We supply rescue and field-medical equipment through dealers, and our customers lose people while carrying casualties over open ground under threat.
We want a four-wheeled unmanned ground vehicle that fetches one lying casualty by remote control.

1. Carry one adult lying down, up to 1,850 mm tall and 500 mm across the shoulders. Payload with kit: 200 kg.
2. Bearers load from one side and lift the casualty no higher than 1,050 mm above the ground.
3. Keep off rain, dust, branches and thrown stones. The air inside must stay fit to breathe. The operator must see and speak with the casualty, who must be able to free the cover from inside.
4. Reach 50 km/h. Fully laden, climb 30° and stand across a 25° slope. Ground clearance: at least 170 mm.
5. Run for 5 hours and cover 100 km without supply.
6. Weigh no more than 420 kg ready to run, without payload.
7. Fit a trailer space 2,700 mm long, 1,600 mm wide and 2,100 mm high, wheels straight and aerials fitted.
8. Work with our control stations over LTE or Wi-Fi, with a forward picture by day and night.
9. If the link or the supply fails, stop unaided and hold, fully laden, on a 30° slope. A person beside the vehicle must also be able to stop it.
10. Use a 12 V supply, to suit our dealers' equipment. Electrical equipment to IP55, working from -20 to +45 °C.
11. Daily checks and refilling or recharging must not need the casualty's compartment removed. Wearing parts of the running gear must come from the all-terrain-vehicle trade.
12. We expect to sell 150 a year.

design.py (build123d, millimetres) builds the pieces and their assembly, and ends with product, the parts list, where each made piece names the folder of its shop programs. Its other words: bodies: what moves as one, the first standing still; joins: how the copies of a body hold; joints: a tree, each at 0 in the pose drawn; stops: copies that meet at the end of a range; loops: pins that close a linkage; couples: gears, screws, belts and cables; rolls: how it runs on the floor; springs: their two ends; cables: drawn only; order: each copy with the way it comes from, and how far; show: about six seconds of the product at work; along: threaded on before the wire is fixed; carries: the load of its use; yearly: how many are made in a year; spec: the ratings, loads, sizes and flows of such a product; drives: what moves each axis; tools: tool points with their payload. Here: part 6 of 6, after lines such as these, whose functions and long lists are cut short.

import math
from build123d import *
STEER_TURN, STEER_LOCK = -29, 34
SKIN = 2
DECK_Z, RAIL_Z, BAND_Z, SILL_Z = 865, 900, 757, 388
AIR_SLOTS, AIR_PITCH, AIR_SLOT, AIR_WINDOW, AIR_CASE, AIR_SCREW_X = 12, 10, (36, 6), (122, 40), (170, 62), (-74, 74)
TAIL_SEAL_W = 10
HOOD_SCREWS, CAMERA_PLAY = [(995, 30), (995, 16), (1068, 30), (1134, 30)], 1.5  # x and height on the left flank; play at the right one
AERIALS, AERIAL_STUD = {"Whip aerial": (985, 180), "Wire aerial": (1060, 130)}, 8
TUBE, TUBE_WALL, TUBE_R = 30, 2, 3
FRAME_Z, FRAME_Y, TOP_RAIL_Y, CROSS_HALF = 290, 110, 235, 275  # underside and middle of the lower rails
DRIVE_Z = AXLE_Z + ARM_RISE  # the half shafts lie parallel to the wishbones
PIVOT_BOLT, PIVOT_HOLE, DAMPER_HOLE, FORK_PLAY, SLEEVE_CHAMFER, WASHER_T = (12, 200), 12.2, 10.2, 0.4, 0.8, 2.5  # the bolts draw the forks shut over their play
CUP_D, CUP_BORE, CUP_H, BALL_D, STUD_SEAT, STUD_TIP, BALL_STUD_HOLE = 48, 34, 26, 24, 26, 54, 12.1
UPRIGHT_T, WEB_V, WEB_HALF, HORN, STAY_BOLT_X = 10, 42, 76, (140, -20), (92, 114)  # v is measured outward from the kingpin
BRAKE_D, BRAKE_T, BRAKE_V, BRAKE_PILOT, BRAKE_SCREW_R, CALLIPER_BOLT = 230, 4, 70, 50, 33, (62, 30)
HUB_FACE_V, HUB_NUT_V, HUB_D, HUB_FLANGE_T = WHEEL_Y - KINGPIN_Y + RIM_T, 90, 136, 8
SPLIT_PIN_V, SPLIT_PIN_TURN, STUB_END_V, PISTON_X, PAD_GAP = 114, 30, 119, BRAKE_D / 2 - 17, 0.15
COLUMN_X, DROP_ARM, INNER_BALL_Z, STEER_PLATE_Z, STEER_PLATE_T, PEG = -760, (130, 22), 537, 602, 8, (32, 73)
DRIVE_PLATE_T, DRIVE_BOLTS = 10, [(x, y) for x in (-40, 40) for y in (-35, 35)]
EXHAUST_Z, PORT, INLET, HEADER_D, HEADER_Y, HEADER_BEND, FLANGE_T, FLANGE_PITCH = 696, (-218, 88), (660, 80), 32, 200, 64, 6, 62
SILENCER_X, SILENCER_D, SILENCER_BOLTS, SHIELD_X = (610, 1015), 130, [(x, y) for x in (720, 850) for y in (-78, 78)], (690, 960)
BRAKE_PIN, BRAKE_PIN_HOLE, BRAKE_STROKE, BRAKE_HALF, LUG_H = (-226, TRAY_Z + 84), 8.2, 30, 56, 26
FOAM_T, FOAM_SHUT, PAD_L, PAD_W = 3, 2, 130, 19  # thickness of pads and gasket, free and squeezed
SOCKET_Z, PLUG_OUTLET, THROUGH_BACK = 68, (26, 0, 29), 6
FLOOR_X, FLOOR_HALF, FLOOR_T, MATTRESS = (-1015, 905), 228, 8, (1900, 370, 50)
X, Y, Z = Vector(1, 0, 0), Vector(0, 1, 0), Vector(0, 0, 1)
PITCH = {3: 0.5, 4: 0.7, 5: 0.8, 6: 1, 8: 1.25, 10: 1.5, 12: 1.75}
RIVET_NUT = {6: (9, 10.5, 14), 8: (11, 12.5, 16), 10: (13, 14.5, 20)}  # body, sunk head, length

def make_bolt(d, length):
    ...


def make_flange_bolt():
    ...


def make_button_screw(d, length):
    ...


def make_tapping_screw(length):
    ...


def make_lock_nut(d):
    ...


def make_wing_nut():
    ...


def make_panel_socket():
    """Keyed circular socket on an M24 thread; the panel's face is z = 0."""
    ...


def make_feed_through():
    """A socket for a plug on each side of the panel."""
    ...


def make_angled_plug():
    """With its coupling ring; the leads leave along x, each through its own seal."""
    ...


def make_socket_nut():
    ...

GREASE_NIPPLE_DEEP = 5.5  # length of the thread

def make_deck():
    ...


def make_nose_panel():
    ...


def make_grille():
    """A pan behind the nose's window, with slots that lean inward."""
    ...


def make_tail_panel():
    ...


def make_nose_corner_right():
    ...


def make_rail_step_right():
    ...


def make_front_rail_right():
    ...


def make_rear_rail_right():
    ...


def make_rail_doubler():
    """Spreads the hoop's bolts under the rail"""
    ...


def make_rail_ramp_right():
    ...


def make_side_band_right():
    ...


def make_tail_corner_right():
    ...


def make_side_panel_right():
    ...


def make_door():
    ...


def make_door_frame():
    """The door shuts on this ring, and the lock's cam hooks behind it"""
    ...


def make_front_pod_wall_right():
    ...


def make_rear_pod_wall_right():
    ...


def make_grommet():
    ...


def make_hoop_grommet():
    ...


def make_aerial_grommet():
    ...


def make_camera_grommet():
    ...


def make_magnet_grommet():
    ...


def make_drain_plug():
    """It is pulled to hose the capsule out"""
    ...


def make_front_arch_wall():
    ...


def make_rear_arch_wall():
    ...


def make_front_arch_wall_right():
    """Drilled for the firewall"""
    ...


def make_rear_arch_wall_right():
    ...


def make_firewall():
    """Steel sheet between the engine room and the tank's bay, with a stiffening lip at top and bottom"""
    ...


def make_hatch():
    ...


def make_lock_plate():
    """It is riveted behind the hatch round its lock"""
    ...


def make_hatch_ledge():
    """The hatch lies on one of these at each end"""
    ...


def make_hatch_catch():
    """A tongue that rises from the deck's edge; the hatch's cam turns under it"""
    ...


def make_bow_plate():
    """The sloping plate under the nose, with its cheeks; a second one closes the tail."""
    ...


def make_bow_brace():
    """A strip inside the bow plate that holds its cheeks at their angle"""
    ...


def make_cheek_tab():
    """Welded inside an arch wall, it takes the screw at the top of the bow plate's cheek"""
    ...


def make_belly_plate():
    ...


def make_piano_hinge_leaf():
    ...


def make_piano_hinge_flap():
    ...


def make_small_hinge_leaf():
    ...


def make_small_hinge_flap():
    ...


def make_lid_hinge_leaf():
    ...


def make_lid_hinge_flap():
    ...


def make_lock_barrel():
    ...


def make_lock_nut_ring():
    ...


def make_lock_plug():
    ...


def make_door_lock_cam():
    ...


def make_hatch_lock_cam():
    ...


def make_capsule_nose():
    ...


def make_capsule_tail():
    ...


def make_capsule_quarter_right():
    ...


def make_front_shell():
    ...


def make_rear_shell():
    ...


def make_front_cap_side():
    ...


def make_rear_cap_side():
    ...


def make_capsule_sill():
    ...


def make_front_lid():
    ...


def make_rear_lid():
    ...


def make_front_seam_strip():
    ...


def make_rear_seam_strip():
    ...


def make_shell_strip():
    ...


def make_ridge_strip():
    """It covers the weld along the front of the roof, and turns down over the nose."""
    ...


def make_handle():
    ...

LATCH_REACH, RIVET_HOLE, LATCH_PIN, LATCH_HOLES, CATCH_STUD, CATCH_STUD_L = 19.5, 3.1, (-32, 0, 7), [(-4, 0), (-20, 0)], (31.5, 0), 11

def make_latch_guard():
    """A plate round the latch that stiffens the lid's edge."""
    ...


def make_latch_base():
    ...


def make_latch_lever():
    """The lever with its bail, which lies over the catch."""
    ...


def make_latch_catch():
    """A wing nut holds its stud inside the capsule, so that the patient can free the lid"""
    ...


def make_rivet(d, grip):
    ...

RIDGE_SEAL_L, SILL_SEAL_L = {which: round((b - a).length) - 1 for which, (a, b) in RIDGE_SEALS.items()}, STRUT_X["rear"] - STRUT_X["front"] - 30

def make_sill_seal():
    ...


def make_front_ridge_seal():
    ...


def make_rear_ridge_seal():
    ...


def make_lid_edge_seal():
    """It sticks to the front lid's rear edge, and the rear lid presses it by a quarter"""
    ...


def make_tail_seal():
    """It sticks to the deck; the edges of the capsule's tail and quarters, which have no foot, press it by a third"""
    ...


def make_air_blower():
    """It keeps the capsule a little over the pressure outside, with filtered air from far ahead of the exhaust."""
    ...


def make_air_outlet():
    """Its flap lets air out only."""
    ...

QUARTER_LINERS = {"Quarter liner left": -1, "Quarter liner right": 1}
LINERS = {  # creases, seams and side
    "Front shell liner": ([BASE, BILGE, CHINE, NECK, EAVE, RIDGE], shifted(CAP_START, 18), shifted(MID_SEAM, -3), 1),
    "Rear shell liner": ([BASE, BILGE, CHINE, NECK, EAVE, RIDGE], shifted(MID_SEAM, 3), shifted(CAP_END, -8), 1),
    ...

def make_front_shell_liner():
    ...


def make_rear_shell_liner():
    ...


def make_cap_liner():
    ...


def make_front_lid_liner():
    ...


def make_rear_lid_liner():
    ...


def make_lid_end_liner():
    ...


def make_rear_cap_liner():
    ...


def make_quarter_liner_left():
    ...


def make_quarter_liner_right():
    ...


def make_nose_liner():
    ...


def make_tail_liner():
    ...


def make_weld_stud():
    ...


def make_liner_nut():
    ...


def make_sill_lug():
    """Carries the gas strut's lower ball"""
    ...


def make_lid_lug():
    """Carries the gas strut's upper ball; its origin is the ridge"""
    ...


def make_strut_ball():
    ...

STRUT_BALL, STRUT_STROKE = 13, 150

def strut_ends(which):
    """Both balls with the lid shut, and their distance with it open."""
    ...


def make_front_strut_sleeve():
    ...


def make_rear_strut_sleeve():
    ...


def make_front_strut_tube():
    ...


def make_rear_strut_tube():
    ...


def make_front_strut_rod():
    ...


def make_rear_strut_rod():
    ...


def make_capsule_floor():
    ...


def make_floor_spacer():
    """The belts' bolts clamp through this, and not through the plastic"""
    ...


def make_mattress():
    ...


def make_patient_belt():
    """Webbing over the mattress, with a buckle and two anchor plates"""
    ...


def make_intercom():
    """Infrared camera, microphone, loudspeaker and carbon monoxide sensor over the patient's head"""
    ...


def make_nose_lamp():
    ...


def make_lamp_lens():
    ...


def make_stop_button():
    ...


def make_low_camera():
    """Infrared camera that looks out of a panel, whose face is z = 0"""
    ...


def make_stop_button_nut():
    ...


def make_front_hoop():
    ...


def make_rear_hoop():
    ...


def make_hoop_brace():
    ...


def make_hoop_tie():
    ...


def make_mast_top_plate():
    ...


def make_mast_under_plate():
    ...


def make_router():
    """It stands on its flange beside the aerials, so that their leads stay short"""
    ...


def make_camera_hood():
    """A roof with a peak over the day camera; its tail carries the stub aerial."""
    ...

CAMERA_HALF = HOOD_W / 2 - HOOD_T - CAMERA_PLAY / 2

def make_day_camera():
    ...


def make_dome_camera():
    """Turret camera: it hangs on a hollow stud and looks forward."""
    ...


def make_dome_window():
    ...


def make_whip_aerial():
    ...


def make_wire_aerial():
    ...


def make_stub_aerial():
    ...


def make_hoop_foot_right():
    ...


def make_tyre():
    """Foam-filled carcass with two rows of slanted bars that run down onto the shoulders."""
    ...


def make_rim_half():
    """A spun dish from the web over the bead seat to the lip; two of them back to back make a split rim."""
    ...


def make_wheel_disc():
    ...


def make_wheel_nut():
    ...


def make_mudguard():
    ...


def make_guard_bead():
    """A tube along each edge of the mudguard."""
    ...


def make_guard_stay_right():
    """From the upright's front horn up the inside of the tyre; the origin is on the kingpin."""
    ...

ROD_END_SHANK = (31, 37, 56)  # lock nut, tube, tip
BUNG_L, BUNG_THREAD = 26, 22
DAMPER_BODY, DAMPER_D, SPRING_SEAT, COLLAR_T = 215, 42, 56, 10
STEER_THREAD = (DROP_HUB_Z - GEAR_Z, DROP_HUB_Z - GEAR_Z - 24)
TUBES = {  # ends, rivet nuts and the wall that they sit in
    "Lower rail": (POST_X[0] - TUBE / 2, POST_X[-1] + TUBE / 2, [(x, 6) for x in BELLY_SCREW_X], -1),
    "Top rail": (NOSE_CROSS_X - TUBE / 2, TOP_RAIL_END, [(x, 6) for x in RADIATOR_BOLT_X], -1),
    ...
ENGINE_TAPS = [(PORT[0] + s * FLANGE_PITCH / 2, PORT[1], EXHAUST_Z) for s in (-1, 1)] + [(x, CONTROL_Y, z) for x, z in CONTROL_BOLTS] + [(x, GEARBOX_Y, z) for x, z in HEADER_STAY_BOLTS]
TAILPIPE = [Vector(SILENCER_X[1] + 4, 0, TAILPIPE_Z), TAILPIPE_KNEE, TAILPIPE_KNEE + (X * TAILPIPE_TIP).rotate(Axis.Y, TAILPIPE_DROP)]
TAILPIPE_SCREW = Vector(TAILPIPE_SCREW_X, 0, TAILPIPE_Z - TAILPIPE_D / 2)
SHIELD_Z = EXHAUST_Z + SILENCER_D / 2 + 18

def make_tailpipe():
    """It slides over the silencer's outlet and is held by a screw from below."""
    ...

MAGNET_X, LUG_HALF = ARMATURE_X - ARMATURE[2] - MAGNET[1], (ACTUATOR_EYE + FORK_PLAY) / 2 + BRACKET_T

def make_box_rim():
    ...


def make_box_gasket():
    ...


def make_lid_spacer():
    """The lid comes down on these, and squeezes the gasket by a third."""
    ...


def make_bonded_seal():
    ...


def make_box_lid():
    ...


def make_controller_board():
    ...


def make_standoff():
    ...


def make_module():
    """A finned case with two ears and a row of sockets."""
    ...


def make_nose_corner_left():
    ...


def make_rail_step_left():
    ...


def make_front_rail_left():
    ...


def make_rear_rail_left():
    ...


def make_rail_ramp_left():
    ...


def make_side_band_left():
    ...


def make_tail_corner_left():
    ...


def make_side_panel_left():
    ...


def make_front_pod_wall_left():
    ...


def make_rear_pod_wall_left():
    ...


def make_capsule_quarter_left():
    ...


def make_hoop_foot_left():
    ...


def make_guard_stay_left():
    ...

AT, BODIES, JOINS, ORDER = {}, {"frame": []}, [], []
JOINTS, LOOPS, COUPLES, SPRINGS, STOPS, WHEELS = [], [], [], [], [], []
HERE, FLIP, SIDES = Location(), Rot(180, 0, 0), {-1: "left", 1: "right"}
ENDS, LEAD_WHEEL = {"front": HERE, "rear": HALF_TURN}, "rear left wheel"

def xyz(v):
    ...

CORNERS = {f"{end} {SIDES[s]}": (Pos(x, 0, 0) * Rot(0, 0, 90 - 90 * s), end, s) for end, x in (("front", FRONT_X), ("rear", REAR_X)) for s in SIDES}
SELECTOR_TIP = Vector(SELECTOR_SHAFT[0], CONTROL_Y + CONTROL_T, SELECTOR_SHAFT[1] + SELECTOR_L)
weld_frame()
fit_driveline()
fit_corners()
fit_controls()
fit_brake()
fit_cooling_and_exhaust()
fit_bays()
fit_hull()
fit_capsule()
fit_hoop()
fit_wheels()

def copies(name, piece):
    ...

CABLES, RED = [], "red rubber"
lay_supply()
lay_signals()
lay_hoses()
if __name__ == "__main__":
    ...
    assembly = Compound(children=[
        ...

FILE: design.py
        *copies("Box rim", make_box_rim()),  # Box rim
        *copies("Standoff", make_standoff()),  # Standoff
        *copies("Controller board", make_controller_board()),  # Controller board
        *copies("Network switch", make_module()),  # Network switch
        *copies("Steering driver", make_module()),  # Steering driver
        *copies("Actuator driver", make_module()),  # Actuator driver
        *copies("Panel socket", make_panel_socket()),  # Panel socket
        *copies("Socket nut", make_socket_nut()),  # Socket nut
        *copies("Angled plug", make_angled_plug()),  # Angled plug
        *copies("Bonded seal", make_bonded_seal()),  # Bonded seal
        *copies("Box gasket", make_box_gasket()),  # Box gasket
        *copies("Lid spacer", make_lid_spacer()),  # Lid spacer
        *copies("Box lid", make_box_lid()),  # Box lid
        *copies("Screw M5x12", make_button_screw(5, 12)),  # Screw M5x12
        *copies("Deck", make_deck()),  # Deck
        *copies("Nose panel", make_nose_panel()),  # Nose panel
        *copies("Tail panel", make_tail_panel()),  # Tail panel
        *copies("Grille", make_grille()),  # Grille
        *copies("Front arch wall", make_front_arch_wall()),  # Front arch wall
        *copies("Rear arch wall", make_rear_arch_wall()),  # Rear arch wall
        *copies("Front arch wall right", make_front_arch_wall_right()),  # Front arch wall right
        *copies("Rear arch wall right", make_rear_arch_wall_right()),  # Rear arch wall right
        *copies("Cheek tab", make_cheek_tab()),  # Cheek tab
        *copies("Firewall", make_firewall()),  # Firewall
        *copies("Front pod wall left", make_front_pod_wall_left()),  # Front pod wall left
        *copies("Rear pod wall left", make_rear_pod_wall_left()),  # Rear pod wall left
        *copies("Nose corner left", make_nose_corner_left()),  # Nose corner left
        *copies("Rail step left", make_rail_step_left()),  # Rail step left
        *copies("Front rail left", make_front_rail_left()),  # Front rail left
        *copies("Rear rail left", make_rear_rail_left()),  # Rear rail left
        *copies("Rail ramp left", make_rail_ramp_left()),  # Rail ramp left
        *copies("Rail doubler", make_rail_doubler()),  # Rail doubler
        *copies("Hatch ledge", make_hatch_ledge()),  # Hatch ledge
        *copies("Hatch catch", make_hatch_catch()),  # Hatch catch
        *copies("Side band left", make_side_band_left()),  # Side band left
        *copies("Tail corner left", make_tail_corner_left()),  # Tail corner left
        *copies("Side panel left", make_side_panel_left()),  # Side panel left
        *copies("Door frame", make_door_frame()),  # Door frame
        *copies("Door", make_door()),  # Door
        *copies("Small hinge leaf", make_small_hinge_leaf()),  # Small hinge leaf
        *copies("Small hinge flap", make_small_hinge_flap()),  # Small hinge flap
        *copies("Hatch", make_hatch()),  # Hatch
        *copies("Lock plate", make_lock_plate()),  # Lock plate
        *copies("Lock rivet", make_rivet(4, 2 * SKIN)),  # Lock rivet
        *copies("Piano hinge leaf", make_piano_hinge_leaf()),  # Piano hinge leaf
        *copies("Piano hinge flap", make_piano_hinge_flap()),  # Piano hinge flap
        *copies("Front pod wall right", make_front_pod_wall_right()),  # Front pod wall right
        *copies("Rear pod wall right", make_rear_pod_wall_right()),  # Rear pod wall right
        *copies("Nose corner right", make_nose_corner_right()),  # Nose corner right
        *copies("Rail step right", make_rail_step_right()),  # Rail step right
        *copies("Front rail right", make_front_rail_right()),  # Front rail right
        *copies("Rear rail right", make_rear_rail_right()),  # Rear rail right
        *copies("Rail ramp right", make_rail_ramp_right()),  # Rail ramp right
        *copies("Side band right", make_side_band_right()),  # Side band right
        *copies("Tail corner right", make_tail_corner_right()),  # Tail corner right
        *copies("Side panel right", make_side_panel_right()),  # Side panel right
        *copies("Lock barrel", make_lock_barrel()),  # Lock barrel
        *copies("Lock plug", make_lock_plug()),  # Lock plug
        *copies("Lock nut ring", make_lock_nut_ring()),  # Lock nut ring
        *copies("Door lock cam", make_door_lock_cam()),  # Door lock cam
        *copies("Hatch lock cam", make_hatch_lock_cam()),  # Hatch lock cam
        *copies("Grommet", make_grommet()),  # Grommet
        *copies("Drain plug", make_drain_plug()),  # Drain plug
        *copies("Feed-through", make_feed_through()),  # Feed-through
        *copies("Stop button", make_stop_button()),  # Stop button
        *copies("Stop button nut", make_stop_button_nut()),  # Stop button nut
        *copies("Low camera", make_low_camera()),  # Low camera
        *copies("Low camera nut", make_stop_button_nut()),  # Low camera nut
        *copies("Tail seal", make_tail_seal()),  # Tail seal
        *copies("Capsule floor", make_capsule_floor()),  # Capsule floor
        *copies("Floor spacer", make_floor_spacer()),  # Floor spacer
        *copies("Mattress", make_mattress()),  # Mattress
        *copies("Patient belt", make_patient_belt()),  # Patient belt
        *copies("Bolt M8x25", make_bolt(8, 25)),  # Bolt M8x25
        *copies("Tailpipe", make_tailpipe()),  # Tailpipe
        *copies("Belly plate", make_belly_plate()),  # Belly plate
        *copies("Screw M6x16", make_button_screw(6, 16)),  # Screw M6x16
        *copies("Bow plate", make_bow_plate()),  # Bow plate
        *copies("Bow brace", make_bow_brace()),  # Bow brace
        *copies("Front shell", make_front_shell()),  # Front shell
        *copies("Rear shell", make_rear_shell()),  # Rear shell
        *copies("Front cap side", make_front_cap_side()),  # Front cap side
        *copies("Rear cap side", make_rear_cap_side()),  # Rear cap side
        *copies("Capsule sill", make_capsule_sill()),  # Capsule sill
        *copies("Capsule nose", make_capsule_nose()),  # Capsule nose
        *copies("Capsule quarter left", make_capsule_quarter_left()),  # Capsule quarter left
        *copies("Capsule quarter right", make_capsule_quarter_right()),  # Capsule quarter right
        *copies("Capsule tail", make_capsule_tail()),  # Capsule tail
        *copies("Shell strip", make_shell_strip()),  # Shell strip
        *copies("Ridge strip", make_ridge_strip()),  # Ridge strip
        *copies("Handle", make_handle()),  # Handle
        *copies("Front lid", make_front_lid()),  # Front lid
        *copies("Latch guard", make_latch_guard()),  # Latch guard
        *copies("Lid lug", make_lid_lug()),  # Lid lug
        *copies("Latch base", make_latch_base()),  # Latch base
        *copies("Latch lever", make_latch_lever()),  # Latch lever
        *copies("Rivet", make_rivet(3, 3)),  # Rivet
        *copies("Sill lug", make_sill_lug()),  # Sill lug
        *copies("Latch catch", make_latch_catch()),  # Latch catch
        *copies("Lid hinge leaf", make_lid_hinge_leaf()),  # Lid hinge leaf
        *copies("Lid hinge flap", make_lid_hinge_flap()),  # Lid hinge flap
        *copies("Front seam strip", make_front_seam_strip()),  # Front seam strip
        *copies("Rear lid", make_rear_lid()),  # Rear lid
        *copies("Rear seam strip", make_rear_seam_strip()),  # Rear seam strip
        *copies("Lid edge seal", make_lid_edge_seal()),  # Lid edge seal
        *copies("Front ridge seal", make_front_ridge_seal()),  # Front ridge seal
        *copies("Rear ridge seal", make_rear_ridge_seal()),  # Rear ridge seal
        *copies("Weld stud", make_weld_stud()),  # Weld stud
        *copies("Quarter liner left", make_quarter_liner_left()),  # Quarter liner left

        *copies("Quarter liner right", make_quarter_liner_right()),  # Quarter liner right
        *copies("Nose liner", make_nose_liner()),  # Nose liner
        *copies("Liner nut", make_liner_nut()),  # Liner nut
        *copies("Tail liner", make_tail_liner()),  # Tail liner
        *copies("Cap liner", make_cap_liner()),  # Cap liner
        *copies("Rear cap liner", make_rear_cap_liner()),  # Rear cap liner
        *copies("Front shell liner", make_front_shell_liner()),  # Front shell liner
        *copies("Rear shell liner", make_rear_shell_liner()),  # Rear shell liner
        *copies("Front lid liner", make_front_lid_liner()),  # Front lid liner
        *copies("Rear lid liner", make_rear_lid_liner()),  # Rear lid liner
        *copies("Lid end liner", make_lid_end_liner()),  # Lid end liner
        *copies("Air blower", make_air_blower()),  # Air blower
        *copies("Air outlet", make_air_outlet()),  # Air outlet
        *copies("Screw M5x16", make_button_screw(5, 16)),  # Screw M5x16
        *copies("Intercom", make_intercom()),  # Intercom
        *copies("Nose lamp", make_nose_lamp()),  # Nose lamp
        *copies("Lamp lens", make_lamp_lens()),  # Lamp lens
        *copies("Sill seal", make_sill_seal()),  # Sill seal
        *copies("Wing nut", make_wing_nut()),  # Wing nut
        *copies("Front strut tube", make_front_strut_tube()),  # Front strut tube
        *copies("Front strut rod", make_front_strut_rod()),  # Front strut rod
        *copies("Front strut ball", make_strut_ball()),  # Front strut ball
        *copies("Rear strut tube", make_rear_strut_tube()),  # Rear strut tube
        *copies("Rear strut rod", make_rear_strut_rod()),  # Rear strut rod
        *copies("Rear strut ball", make_strut_ball()),  # Rear strut ball
        *copies("Front strut sleeve", make_front_strut_sleeve()),  # Front strut sleeve
        *copies("Rear strut sleeve", make_rear_strut_sleeve()),  # Rear strut sleeve
        *copies("Flange bolt M6x16", make_flange_bolt()),  # Flange bolt M6x16
        *copies("Front hoop", make_front_hoop()),  # Front hoop
        *copies("Hoop tie", make_hoop_tie()),  # Hoop tie
        *copies("Hoop brace", make_hoop_brace()),  # Hoop brace
        *copies("Rear hoop", make_rear_hoop()),  # Rear hoop
        *copies("Hoop foot left", make_hoop_foot_left()),  # Hoop foot left
        *copies("Hoop foot right", make_hoop_foot_right()),  # Hoop foot right
        *copies("Mast under plate", make_mast_under_plate()),  # Mast under plate
        *copies("Mast top plate", make_mast_top_plate()),  # Mast top plate
        *copies("Camera hood", make_camera_hood()),  # Camera hood
        *copies("Hoop grommet", make_hoop_grommet()),  # Hoop grommet
        *copies("Aerial grommet", make_aerial_grommet()),  # Aerial grommet
        *copies("Camera grommet", make_camera_grommet()),  # Camera grommet
        *copies("Magnet grommet", make_magnet_grommet()),  # Magnet grommet
        *copies("Router", make_router()),  # Router
        *copies("Stub aerial", make_stub_aerial()),  # Stub aerial
        *copies("Day camera", make_day_camera()),  # Day camera
        *copies("Whip aerial", make_whip_aerial()),  # Whip aerial
        *copies("Wire aerial", make_wire_aerial()),  # Wire aerial
        *copies("Dome camera", make_dome_camera()),  # Dome camera
        *copies("Dome window", make_dome_window()),  # Dome window
        *copies("Guard stay left", make_guard_stay_left()),  # Guard stay left
        *copies("Mudguard", make_mudguard()),  # Mudguard
        *copies("Guard bead", make_guard_bead()),  # Guard bead
        *copies("Lock nut M6", make_lock_nut(6)),  # Lock nut M6
        *copies("Tyre", make_tyre()),  # Tyre
        *copies("Rim half", make_rim_half()),  # Rim half
        *copies("Wheel disc", make_wheel_disc()),  # Wheel disc
        *copies("Bolt M8x22", make_bolt(8, 22)),  # Bolt M8x22
        *copies("Bead screw", make_tapping_screw(13)),  # Bead screw
        *copies("Wheel nut", make_wheel_nut()),  # Wheel nut
        *copies("Bolt M8x30", make_bolt(8, 30)),  # Bolt M8x30
        *copies("Guard stay right", make_guard_stay_right()),  # Guard stay right
    ])


def made(material, finish, *names):
    return {n: {"folder": n.lower().replace(" ", "_"), "material": material, "finish": finish} for n in names}


def pair(*names):
    return [f"{n} {side}" for n in names for side in SIDES.values()]


def thread(d, start, end, male=False, pitch=None):
    return {"male": male, "d": d, "pitch": pitch or PITCH[d], "from": xyz(start), "to": xyz(end)}


def tapped(d, mouths, way, depth):
    return [thread(d, p, Vector(p) + way * depth) for p in mouths]


def unit(name, material, finish, parts, threads=None):
    """The parts of one bought unit with their grams; a part may have its own material and finish."""
    return {n: {"bought": name, "material": material, "finish": finish, **({"grams": g} if isinstance(g, (int, float)) else dict(zip(("grams", "material", "finish"), g))),
                **({"threads": threads[n]} if threads and n in threads else {})} for n, g in parts.items()}


def sprung(front, rear):
    """How far the dampers of the two axles are pushed in."""
    return {f"{c} damper rod": -(front if end == "front" else rear) for c, (_, end, _) in CORNERS.items()}


def standard(prefix, norm, extra=""):
    return {n: {"bought": f"{norm} {n.split()[-1]}{extra}"} for n in AT if n.startswith(prefix + " M")}


ALUMINIUM, STEEL, STRONG, CAST, HARD = "aluminium 5052-H32", "mild steel S235", "structural steel S355", "aluminium A380", "alloy steel 42CrMo4"
BLACK, ZINC, GREY, PLASTIC, RUBBER = "#26262b paint", "zinc steel", "aluminium", "black plastic", "black rubber"
STUD_THREAD, AIR_THREADS = [thread(12, Z * (STUD_SEAT + STEER_PLATE_T - 1), Z * STUD_TIP, True)], tapped(5, [(x, 0, 0) for x in AIR_SCREW_X], Z, 11)
PIECES = {
    **made(ALUMINIUM, BLACK, "Deck", "Nose panel", "Grille", "Tail panel", "Rail doubler", "Door", "Door frame", "Front arch wall", "Rear arch wall", "Hatch", "Hatch ledge", "Hatch catch",
           "Front arch wall right", "Rear arch wall right", "Cheek tab", "Lock plate", "Bow plate", "Bow brace", "Belly plate",
           *pair("Nose corner", "Rail step", "Front rail", "Rear rail", "Rail ramp", "Side band", "Tail corner", "Side panel", "Front pod wall", "Rear pod wall")),
    **made(ALUMINIUM, BLACK, "Capsule nose", "Capsule tail", *pair("Capsule quarter"), "Front shell", "Rear shell", "Front cap side", "Rear cap side", "Capsule sill", "Front lid", "Rear lid",
           "Front seam strip", "Rear seam strip", "Shell strip", "Ridge strip", "Latch guard", "Sill lug", "Lid lug"), **made("aluminium 6063-T6", BLACK, "Handle"),
    **made(ALUMINIUM, GREY, "Electronics box", "Box rim", "Box lid", "Heat shield"),
    **made("PP", "#d8d8d0 plastic", "Capsule floor", "Nose liner", "Tail liner", *LINERS, *QUARTER_LINERS),
    **made(STRONG, BLACK, *TUBES, "Diagonal", "Drive plate", "Steering plate", "Steering stop", "Toe plate", "Battery stop", "Brake lug", "Spring plate", "Cylinder plate", "Pivot bracket", "Damper clevis",
           "Upright", "Bearing housing", "Wishbone leg", "Pivot tube", "Joint cup", *pair("Guard stay"), "Wheel disc", "Rim half"),
    **made(STRONG, ZINC, "Pivot sleeve", "Tie rod", "Drop arm", "Control plate"), **made(STEEL, ZINC, "Armature"), **made("galvanised steel DX51D", ZINC, "Firewall"),
    **made(STEEL, BLACK, "Electrics tray", "Tank tray", "Battery strap", "Tank strap", "Mudguard", "Guard bead",
           "Front hoop", "Rear hoop", "Hoop brace", "Hoop tie", "Mast top plate", "Mast under plate", "Camera hood", *pair("Hoop foot")),
    **made("spring steel", "#38383c paint", "Damper spring", "Brake spring"), **made("steel C45", ZINC, "Hub"), **made("stainless steel 420", "stainless steel", "Brake disc"),
    **made("stainless steel 304", "stainless steel", "Exhaust pipe", "Exhaust elbow", "Exhaust flange", "Header stay", "Tailpipe"),
    **made("foam", RUBBER, "Box gasket"), **made("FR4", "green plastic", "Controller board"),
    **standard("Bolt", "ISO4017", " thread lock"), **standard("Screw", "ISO7380", " thread lock"), **standard("Lock nut", "ISO7040"), **standard("Thin nut", "ISO4035"), **standard("Clinch nut", "CLINCH"),
    **standard("Exhaust bolt", "ISO4017", " high-temperature thread lock"), **standard("Washer", "ISO7089"), **standard("Left-hand nut", "ISO4035", " left-hand"),
    "Screw M5x16": {"bought": "ISO7380 M5x16 nylon patch"},  # in the plastic cases of blower and vent, which thread lock would crack
    "Standoff": {"bought": "STANDOFF M3x10"}, "Rivet": {"bought": "RIVET 3x3"}, "Lock rivet": {"bought": "RIVET 4x4"}, "Bead screw": {"bought": "TAPPING 4.8x13"},
    **{n: entry for d, grams in ((6, 4), (8, 6), (10, 10)) for n, entry in unit(
        f"countersunk rivet nut M{d}", STEEL, ZINC, {f"Rivet nut M{d}": grams}, {f"Rivet nut M{d}": [thread(d, (0, 0, 0), Z * -RIVET_NUT[d][2])]}).items()},
    **unit("hex flange bolt M6 x 16, class 8.8, zinc plated, DIN 6921, thread lock", STEEL, ZINC, {"Flange bolt M6x16": 8.2}, {"Flange bolt M6x16": [thread(6, Z * -2, Z * -16, True)]}),
    **unit("hexagon bolt with shank ISO 4014 M12 x 200, class 10.9", HARD, ZINC, {"Pivot bolt M12x200": 190}, {"Pivot bolt M12x200": [thread(12, Z * (36 - PIVOT_BOLT[1]), Z * -PIVOT_BOLT[1], True)]}),
    **unit("grease nipple M6, DIN 71412 A, straight", ZINC, ZINC, {"Grease nipple": 3.1}, {"Grease nipple": [thread(6, Z * -GREASE_NIPPLE_DEEP, (0, 0, 0), True)]}),
    **unit("weld stud M5x12", ALUMINIUM, GREY, {"Weld stud": 1}, {"Weld stud": [thread(5, Z, Z * 12, True)]}),
    **unit("flanged cap nut M5", "stainless steel 304", "stainless steel", {"Liner nut": 3}, {"Liner nut": [thread(5, (0, 0, 0), Z * 8)]}),
    **unit("shoulder screw 8x20 M6", HARD, "blackened steel", {"Shoulder screw": 14}, {"Shoulder screw": [thread(6, (0, 0, 0), Z * -8, True)]}),
    **unit("keyed circular panel socket M24, IP67", "PA6-GF30", PLASTIC, {"Panel socket": 25}, {"Panel socket": [thread(24, (0, 0, 0), Z * -14, True, 1.5), thread(20, Z * 4, Z * 16, True, 1.5)]}),
    **unit("keyed circular feed-through M24, IP67", "PA6-GF30", PLASTIC, {"Feed-through": 30},
           {"Feed-through": [thread(24, (0, 0, 0), Z * -9, True, 1.5), thread(20, Z * 4, Z * 16, True, 1.5), thread(20, Z * (-4 - THROUGH_BACK), Z * (-16 - THROUGH_BACK), True, 1.5)]}),
    **unit("keyed angled plug with coupling ring and cable gland, IP67", "PA6-GF30", PLASTIC, {"Angled plug": 35}, {"Angled plug": [thread(20, Z * 4, Z * 16, False, 1.5)]}),
    **unit("grommet 8x24 for 2 mm sheet", "rubber NBR", RUBBER, {"Grommet": 4}),
    **unit("grommet 4x10 for 3 mm sheet", "rubber EPDM", RUBBER, {"Aerial grommet": 1}),
    **unit("grommet 6x18 for 3 mm sheet", "rubber EPDM", RUBBER, {"Camera grommet": 2.5}),
    **unit("grommet 6x10 for 6 mm plate", "rubber NBR", RUBBER, {"Magnet grommet": 1.2}),
    **unit("blind grommet 20 for 2 mm sheet", "rubber EPDM", RUBBER, {"Drain plug": 4}),
    **unit("grommet 10x14 for 2 mm wall", "rubber EPDM", RUBBER, {"Hoop grommet": 1.5}),
    **unit("bonded seal M6, 6.7 x 11 x 1, nitrile", STEEL, ZINC, {"Bonded seal": 0.4}),
    **unit("round spacer 5.3x9x2", "aluminium 6061-T6", GREY, {"Lid spacer": 0.2}),
    **unit("round spacer 8.4x14x8", "aluminium 6061-T6", GREY, {"Floor spacer": 2}),
    **unit("wing nut M6 with nylon insert", STEEL, ZINC, {"Wing nut": 7}, {"Wing nut": [thread(6, (0, 0, 0), Z * 8)]}),
    **unit("self-adhesive foam strip 19x3", "foam", RUBBER, {"Foam pad": 3}),
    **unit("panel nut M24x1.5", "PA6", PLASTIC, {"Socket nut": 2}, {"Socket nut": [thread(24, (0, 0, 0), Z * 5, False, 1.5)]}),
    # wheels, suspension and steering
    **unit("ATV tyre 25x7-12, bar tread, with run-flat foam insert", "rubber", RUBBER, {"Tyre": 8200}),
    **unit("wheel stud M10x1.25 with a 10.5 knurl", HARD, ZINC, {"Wheel stud": 27}, {"Wheel stud": [thread(10, Z * HUB_FLANGE_T, Z * 34, True, 1.25)]}),
    **unit("flanged wheel nut M10x1.25", STEEL, ZINC, {"Wheel nut": 35}, {"Wheel nut": [thread(10, (0, 0, 0), Z * 17, False, 1.25)]}),
    **unit("castellated hub nut M20x1.5", STEEL, ZINC, {"Hub nut": 90}, {"Hub nut": [thread(20, (0, 0, 0), Z * 20, False, 1.5)]}),
    **unit("split pin ISO 1234 4x36", STEEL, ZINC, {"Split pin": 3.5}),
    **unit("double-row wheel bearing DAC3562 35x62x31, sealed", "bearing steel 100Cr6", "steel", {"Bearing outer ring": 210, "Bearing inner ring": 140}),
    **unit("internal circlip DIN 472 62x2", "spring steel", "blackened steel", {"Circlip": 11}),
    **unit("external circlip DIN 471 34x1.5", "spring steel", "blackened steel", {"Joint clip": 4}),
    **unit("floating hydraulic brake calliper with 34 mm piston and pads", CAST, BLACK, {"Calliper": 750}, {"Calliper": tapped(8, [(CALLIPER_BOLT[0], s * CALLIPER_BOLT[1], WEB_V) for s in SIDES], Z, 18)}),
    **unit("flanged plain bush 20x23x21.5, steel-backed, with grease pockets", STEEL, "steel", {"Pivot bush": 18}),
    **unit("press-in ball joint 34 mm with boot, shouldered M12 stud", HARD, "blackened steel", {"Ball joint": 110, "Ball stud": 80, "Ball joint boot": (8, "rubber CR", RUBBER)}, {"Ball stud": STUD_THREAD}),
    **{n: entry for kind, hand in (("Tie rod", "right"), ("Left-hand rod", "left")) for n, entry in unit(
        f"tie-rod end M12 {hand}-hand with boot, shouldered M12 stud", HARD, ZINC, {f"{kind} end": 120, f"{kind} stud": 80, f"{kind} boot": (6, "rubber CR", RUBBER)},
        {f"{kind} end": [thread(12, X * 26, X * ROD_END_SHANK[2], True)], f"{kind} stud": STUD_THREAD}).items()},
    **unit("weld-in hexagon tube end M12 left-hand", STRONG, ZINC, {"Tie rod bung": 48}, {"Tie rod bung": [thread(12, Z * BUNG_L, Z * (BUNG_L - BUNG_THREAD))]}),
    **unit("coil-over damper with bump stop and rebound stop", STEEL, BLACK, {"Damper body": 800, "Damper rod": 500}, {"Damper body": [thread(DAMPER_D, Z * 32, Z * 90, True, 1.5)]}),
    **unit("spring collar M42x1.5", "aluminium 6061-T6", GREY, {"Spring collar": 80}, {"Spring collar": [thread(DAMPER_D, Z * (SPRING_SEAT - COLLAR_T), Z * SPRING_SEAT, False, 1.5)]}),
    **unit("top-hat sleeve 10x18x25 for a damper's eye", STEEL, ZINC, {"Damper sleeve": 45}),
    **unit("worm gear motor 12 V 500 W 400:1, 260 N m at 7.5 rpm, self-locking, with a slip clutch at 400 N m and an absolute angle encoder on its output", CAST, GREY,
           {"Steering gear": 6800, "Steering shaft": (1900, HARD, "steel")}, {"Steering shaft": [thread(24, Z * STEER_THREAD[0], Z * STEER_THREAD[1], True, 1.5)]}),
    **unit("flanged lock nut M24x1.5", STEEL, ZINC, {"Steering nut": 100}, {"Steering nut": [thread(24, (0, 0, 0), Z * 21, False, 1.5)]}),
    # driveline
    **unit("petrol motor: four-stroke engine 500 cc 24 kW 42 N m, liquid-cooled, with starter, 600 W generator, speed sensor, belt variator and gearbox, 11.8:1 in all", CAST, GREY,
           {"Engine": 49000, "Crankshaft": (9500, HARD, "steel"), "Gearbox input": (5200, HARD, "steel"), "Gearbox output": (3000, HARD, "steel"), "Variator belt": (550, "rubber", RUBBER),
            "Variator cover": (1300, "PA6-GF30", PLASTIC), "Airbox": (1200, "PP", PLASTIC), "Selector lever": (150, STEEL, ZINC), "Throttle drum": (40, STEEL, ZINC)},
           {"Engine": tapped(8, ENGINE_TAPS, -Y, 20), "Selector lever": [thread(6, SELECTOR_TIP, SELECTOR_TIP - Y * 6)]}),
    **unit("captive engine mount 56 mm for M10, 2500 N, with rebound cushion and sleeve", "rubber", RUBBER, {"Engine mount": 90, "Rebound cushion": 30, "Mount sleeve": (90, STEEL, ZINC)}),
    **unit("propeller shaft with two universal joints and a slip spline, 40 mm of slide each way", HARD, BLACK, {"Propeller shaft": 1400, "Slip yoke": 800}),
    **unit("final drive: bevel gearbox 3.7:1 with limited-slip differential and speed sensor", CAST, GREY, {"Final drive": 4600, "Pinion": (800, HARD, "steel"), "Drive output": (1100, HARD, "steel")},
           {"Final drive": tapped(10, [(x, y, FRAME_Z + TUBE - DRIVE_Z) for x, y in DRIVE_BOLTS], Z, 24)}),
    **unit("half shaft with a plunging and a fixed constant-velocity joint", HARD, "blackened steel", {"Inner joint": 950, "Outer joint": 900, "Half shaft": 1000, "Joint cage": 100, "Shaft boot": (70, "rubber CR", RUBBER),
                                                                                                          "Stub ring": (1, "spring steel", "blackened steel")},
           {"Outer joint": [thread(20, Z * HUB_NUT_V, Z * STUB_END_V, True, 1.5)]}),
    **unit("radiator with shroud and guarded fan, motor 12 V 160 W", ALUMINIUM, BLACK, {"Radiator": 4800, "Fan": (280, "PA6-GF30", PLASTIC)}),
    **unit("coolant expansion bottle 0.5 L with pressure cap 1.1 bar", "PA6-GF30", "#d8d8d0 plastic", {"Coolant bottle": 240}),
    **unit("silencer with spark arrester", "stainless steel 304", "stainless steel", {"Silencer": 4200},
           {"Silencer": tapped(8, [(INLET[0] + s * FLANGE_PITCH / 2, INLET[1], EXHAUST_Z) for s in SIDES], -Y, 14) + tapped(6, [(x, 0, SHIELD_Z) for x in SHIELD_X], -Z, 14)
            + tapped(6, [TAILPIPE_SCREW + Z * 1.65], Z, 6.3)}),
    **unit("weld-in exhaust bellows 32x110", "stainless steel 304", "stainless steel", {"Exhaust bellows": 180}),
    **unit("multi-layer steel exhaust gasket 32 mm", "stainless steel 304", "stainless steel", {"Exhaust gasket": 20}),
    **unit("glass-fibre exhaust wrap with steel ties, 650 C", "fabric", "#c8c0a8 paint", {"Exhaust wrap": 250}),
    **unit("fuel tank 15 L with filler neck, spill tray, sealed cap, roll-over vent valve, 12 V pump and level sender", "HDPE", "#b02018 plastic", {"Fuel tank": 2900}),
    # controls and electrics
    **unit("linear actuator 12 V 1000 N 60 mm/s, 60 mm stroke, self-locking, with potentiometer, IP66", CAST, GREY, {"Actuator housing": 1000, "Actuator rod": (200, "stainless steel 304", "stainless steel")}),
    **unit("linear actuator 12 V 2000 N 30 mm/s, 30 mm stroke, self-locking, with potentiometer, IP66", CAST, GREY,
           {"Brake actuator housing": 1100, "Brake actuator rod": (200, "stainless steel 304", "stainless steel")}, {"Brake actuator rod": [thread(10, Z * (MAGNET_X - BRAKE_PIN[0]), Z * (MAGNET_X - BRAKE_PIN[0] + 12), True)]}),
    **unit("electric holding magnet 80x38, 12 V 15 W, 2200 N, IP65", STEEL, ZINC, {"Holding magnet": 1200}, {"Holding magnet": [thread(10, (0, 0, 0), Z * 15)]}),
    **unit("tandem brake master cylinder 15.87 mm with reservoir", CAST, GREY, {"Master cylinder": 600, "Brake piston": (150, STEEL, ZINC)}, {"Brake piston": [thread(8, (0, 0, 0), Z * -11, True)]}),
    **unit("waterproof servo 12 V 1.5 A 3.2 N m with potentiometer and cable drum", CAST, BLACK, {"Servo case": 65, "Servo drum": (8, CAST, GREY)}),
    **unit("AGM battery 12 V 18 Ah", "ABS", PLASTIC, {"Battery": 5400}),
    **unit("battery terminal boot", "TPE", RED, {"Terminal boot": 4}),
    **unit("battery terminal boot, black", "TPE", RUBBER, {"Minus boot": 4}),
    **unit("fuse box 12 V with isolator, 125 A main fuse, 150 A main contactor with auxiliary contact, fuses and relays, IP66", "PA6-GF30", PLASTIC, {"Fuse box": 650}),
    **unit("LTE and Wi-Fi router 12 V 8 W with GNSS and two powered camera ports, IP67", CAST, BLACK, {"Router": 300}),
    **unit("Ethernet switch 12 V 4 W with RS-485 port, recorder and fused 12 V outputs", CAST, BLACK, {"Network switch": 220}),
    **unit("motor driver 12 V 80 A with CAN and encoder input", CAST, BLACK, {"Steering driver": 250}),
    **unit("two-channel motor driver 12 V 2x20 A with CAN and potentiometer inputs", CAST, BLACK, {"Actuator driver": 220}),
    **unit("emergency stop button 22 mm with M12 plug, IP66, two NC contacts", "PA6", "#c0281e plastic", {"Stop button": 60, "Stop button nut": (5, "PA6", PLASTIC)},
           {"Stop button": [thread(22, (0, 0, 0), Z * -13, True, 1)], "Stop button nut": [thread(22, Z * -SKIN, Z * (-SKIN - 6), False, 1)]}),
    **unit("day camera 1080p 12 V 6 W, IP66", CAST, BLACK, {"Day camera": 650}, {"Day camera": tapped(5, [(x, -CAMERA_HALF, z) for x, z in HOOD_SCREWS], Y, 12)}),
    **unit("infrared turret camera 1080p 12 V 5 W, IP67", CAST, "#d0ccc4 paint", {"Dome camera": 500, "Dome window": (15, "PC", PLASTIC)}, {"Dome camera": [thread(12, (0, 0, 0), Z * 8, True)]}),
    **unit("panel-mounted infrared camera 1080p with its own infrared light, view 110 x 70 degrees, 12 V 3 W, M22 thread, IP67", CAST, BLACK, {"Low camera": 80, "Low camera nut": (5, "PA6", PLASTIC)},
           {"Low camera": [thread(22, (0, 0, 0), Z * -13, True, 1)], "Low camera nut": [thread(22, Z * -SKIN, Z * (-SKIN - 6), False, 1)]}),
    **unit("LED lamp 12 V 10 W, IP67", CAST, BLACK, {"Nose lamp": 220, "Lamp lens": (10, "PC", "clear")}, {"Nose lamp": [thread(12, (0, 0, 0), Z * -12, True)]}),
    **unit("infrared camera with intercom and carbon monoxide sensor 12 V 4 W", "ABS", PLASTIC, {"Intercom": 150}),
    **unit("cabin blower 12 V 18 W, 40 m3/h, with dust filter", "ABS", PLASTIC, {"Air blower": 320}, {"Air blower": AIR_THREADS}),
    **unit("cabin vent with non-return flap", "ABS", PLASTIC, {"Air outlet": 60}, {"Air outlet": AIR_THREADS}),
    **unit("LTE whip aerial", "TPE", PLASTIC, {"Whip aerial": 25}, {"Whip aerial": [thread(6, (0, 0, 0), Z * -AERIAL_STUD, True)]}),
    **unit("Wi-Fi wire aerial", "TPE", PLASTIC, {"Wire aerial": 12}, {"Wire aerial": [thread(6, (0, 0, 0), Z * -AERIAL_STUD, True)]}),
    **unit("GNSS stub aerial", "ASA", PLASTIC, {"Stub aerial": 70}, {"Stub aerial": [thread(12, (0, 0, 0), Z * -11, True)]}),
    # doors and capsule
    **unit("weld-on hinge 42 mm", "aluminium 6063-T6", BLACK, {"Small hinge leaf": 14, "Small hinge flap": 10}),
    **unit("continuous hinge 24x1, 930 long", ALUMINIUM, BLACK, {"Piano hinge leaf": 70, "Piano hinge flap": 60}),
    **unit("weld-on hinge 110 mm", "aluminium 6063-T6", BLACK, {"Lid hinge leaf": 42, "Lid hinge flap": 30}),
    **unit("quarter-turn lock 22 mm with spring detent, IP65", "zinc", BLACK, {"Lock barrel": 45, "Lock plug": (20, "zinc", "chrome"), "Lock nut ring": (7, STEEL, ZINC), "Door lock cam": (20, STEEL, ZINC), "Hatch lock cam": (16, STEEL, ZINC)},
           {"Lock barrel": [thread(22, (0, 0, 0), Z * -14, True, 1.5)], "Lock nut ring": [thread(22, Z * -SKIN, Z * (-SKIN - 4), False, 1.5)], "Lock plug": [thread(6, Z * -14.1, Z * -22, True)],
            **dict.fromkeys(("Door lock cam", "Hatch lock cam"), [thread(6, Z * -14.1, Z * -21)])}),
    **unit("over-centre toggle latch with spring catch", "stainless steel 304", BLACK, {"Latch base": 6, "Latch lever": 14}),
    **unit("catch plate with M6 stud for toggle latch", "stainless steel 304", BLACK, {"Latch catch": 7}, {"Latch catch": [thread(6, (*CATCH_STUD, 0), (*CATCH_STUD, -CATCH_STUD_L), True)]}),
    **{n: entry for end in ("Front", "Rear") for n, entry in unit(
        f"gas spring 300 N, {STRUT_STROKE} mm stroke, {strut_ends(end.lower())[2]:.0f} mm long, with ball ends and a foam sleeve 48 mm across tied on", STEEL, BLACK,
        {f"{end} strut tube": 130, f"{end} strut rod": (110, STEEL, "chrome"), f"{end} strut ball": (10, STEEL, ZINC), f"{end} strut sleeve": (20, "foam", RUBBER)},
        {f"{end} strut ball": [thread(8, (0, 0, 0), Z * -8, True)]}).items()},
    **{n: entry for piece, length in (("Sill seal", SILL_SEAL_L), ("Front ridge seal", RIDGE_SEAL_L["front"]), ("Rear ridge seal", RIDGE_SEAL_L["rear"])) for n, entry in unit(
        f"self-adhesive EPDM lip seal 20x3, {length} long", "rubber EPDM", RUBBER, {piece: round(0.07 * length)}).items()},
    **unit("self-adhesive EPDM sponge strip 5x4", "rubber EPDM", RUBBER, {"Lid edge seal": 8}),
    **unit(f"self-adhesive closed-cell CR sponge strip {TAIL_SEAL_W}x{FOAM_T}", "rubber CR", RUBBER, {"Tail seal": 4}),
    **unit("washable stretcher mattress", "foam", "#3c4a32 plastic", {"Mattress": 2200}),
    **unit("patient belt 50 mm with buckle and anchor plates", "fabric", "#c8641e plastic", {"Patient belt": 220}),
}
product = {
    "name": "Casualty evacuation robot, a petrol four-wheel-drive unmanned ground vehicle",
    "yearly": 150,
    "pieces": PIECES, "bodies": BODIES, "joins": JOINS, "joints": JOINTS, "loops": LOOPS, "couples": COUPLES, "springs": SPRINGS, "stops": STOPS,
    "rolls": {"along": [-1, 0, 0], "wheels": WHEELS, "driven_by": LEAD_WHEEL},
    # The drive has its torque in the variator's lowest ratio, and its speed, 50 km/h, in a high one
    "drives": [
        {"joint": "drive", "by": ["Engine-1", "Gearbox output-1"], "rated": 340, "peak": 420, "speed": 9300, "brake": True},
        {"joint": "steering", "by": ["Steering gear-1", "Steering shaft-1"], "rated": 260, "peak": 380, "speed": 45, "brake": True},
        {"joint": "throttle", "by": ["Servo case-1", "Servo drum-1"], "rated": 1.2, "peak": 3.2, "speed": 400},
        {"joint": "selector", "by": ["Actuator housing-1", "Actuator rod-1"], "rated": 600, "peak": 1000, "speed": 60, "brake": True},
        {"joint": "brake", "by": ["Brake actuator housing-1", "Brake actuator rod-1"], "rated": 1500, "peak": 2000, "speed": 30, "brake": True},
        {"joint": "fan", "by": ["Radiator-1", "Fan-1"], "rated": 0.4, "peak": 1, "speed": 15000}],
    "tools": [{"on": "Capsule floor-1", "at": [0, 0, DECK_Z + FLOOR_T], "payload_kg": 200}],
    "carries": [{"on": ["Capsule floor-1"], "newtons": 2000}],
    # Supply: one 12 V rail from two AGM batteries (36 Ah) and the engine's 600 W generator, through the isolator of the fuse box; 16 mm2 leads, 125 A fuse.
    # The generator's core in the engine lead has 6 mm2, and a 50 A fuse.
    #   starter        90 A    starter relay in the fuse box; starter lead, and the earth lead back
    #   ignition, fuel pump   8 A    relays behind the main contactor; engine lead, pump lead
    #   radiator fan   14 A    fan relay; fan lead
    #   steering motor 60 A    steering driver (80 A) on a 60 A fuse behind the contactor; supply lead, motor lead 2 x 6 mm2; its encoder comes back to the same driver
    #   brake and selector actuators   2 x 12 A    actuator driver (2 x 20 A) on a 30 A fuse ahead of the contactor; supply lead; one lead each, with its potentiometer's cores
    #   holding magnet  1.3 A    3 A fuse, the stop buttons' second contacts and the brake relay, all in series; magnet lead
    #   network switch, router, cameras, intercom   2.8 A    5 A fuse; supply lead; the switch's fused outputs feed the leads of mast, capsule and low cameras; the aerials' leads end at the router
    #   lamp, air blower   2.4 A    lamp relay, and a 5 A fuse ahead of the contactor for the blower; one lead to the deck's plug
    #   controller board, six relay coils, throttle servo   2.4 A    5 A fuse; control lead; the servo has its own 2 A fuse on the board, and its own lead
    #   engine speed, gear, coolant, oil, fuel level, front and rear axle speed   inputs of the controller board; one lead each to engine, tank and final drives
    # The three stop buttons' first contacts lie in series in the main contactor's coil, and cut ignition, fuel pump and steering; their second ones cut the magnet, and the spring brakes.
    # So does any blown fuse or broken lead on the way to the magnet, and the board drops the brake relay when its watchdog trips or link or CAN fall silent.
    # The board reads the stop at the contactor's dry auxiliary contact, which earths its 5 V STOP input; control lead.
    # Leads and hoses are drawn to their terminals and ports, without the units' own plugs, and without clips, unions and ties
    "cables": CABLES,
    "order": ORDER,
    "show": [
        {"move": {"selector": 20, "throttle": 45, "steering": -STEER_TURN}, "seconds": 0.7},
        {"move": {"drive": 300, "fan": 720, **sprung(36, 0)}, "seconds": 0.9, "steady": True},
        {"move": {"drive": 600, "fan": 1440, "steering": 18 - STEER_TURN, **sprung(0, 36)}, "seconds": 0.9, "steady": True},
        {"move": {"drive": 750, "fan": 2160, "throttle": 0, "brake": 15, "selector": 0, "steering": 0, **sprung(0, 0)}, "seconds": 0.9},
        {"move": {"front latch": 60, "rear latch": 60, "left door lock": 90}, "seconds": 0.4},
        {"move": {"front strut rod": 108, "rear strut rod": 108, "left door": 100}, "seconds": 1.6},
        {"light": True, "seconds": 0.6}],
    # The five hours are on a tank of petrol. IP55 holds for the electronics box and the electric units; the side bays drain and aren't sealed
    "spec": {"size": [2300, None, None], "grams": 420000, "volts": 12, "ip": 55, "run_hours": 5, "use": "vehicle, outdoor", "celsius": [-20, 45],
             "flows": [{"of": "exhaust gas", "bar": 0.2, "in": [PORT[0], PORT[1] - 10, EXHAUST_Z], "out": xyz(TAILPIPE[2] + (TAILPIPE[1] - TAILPIPE[2]).normalized() * 10), "bore": 20}]},
}
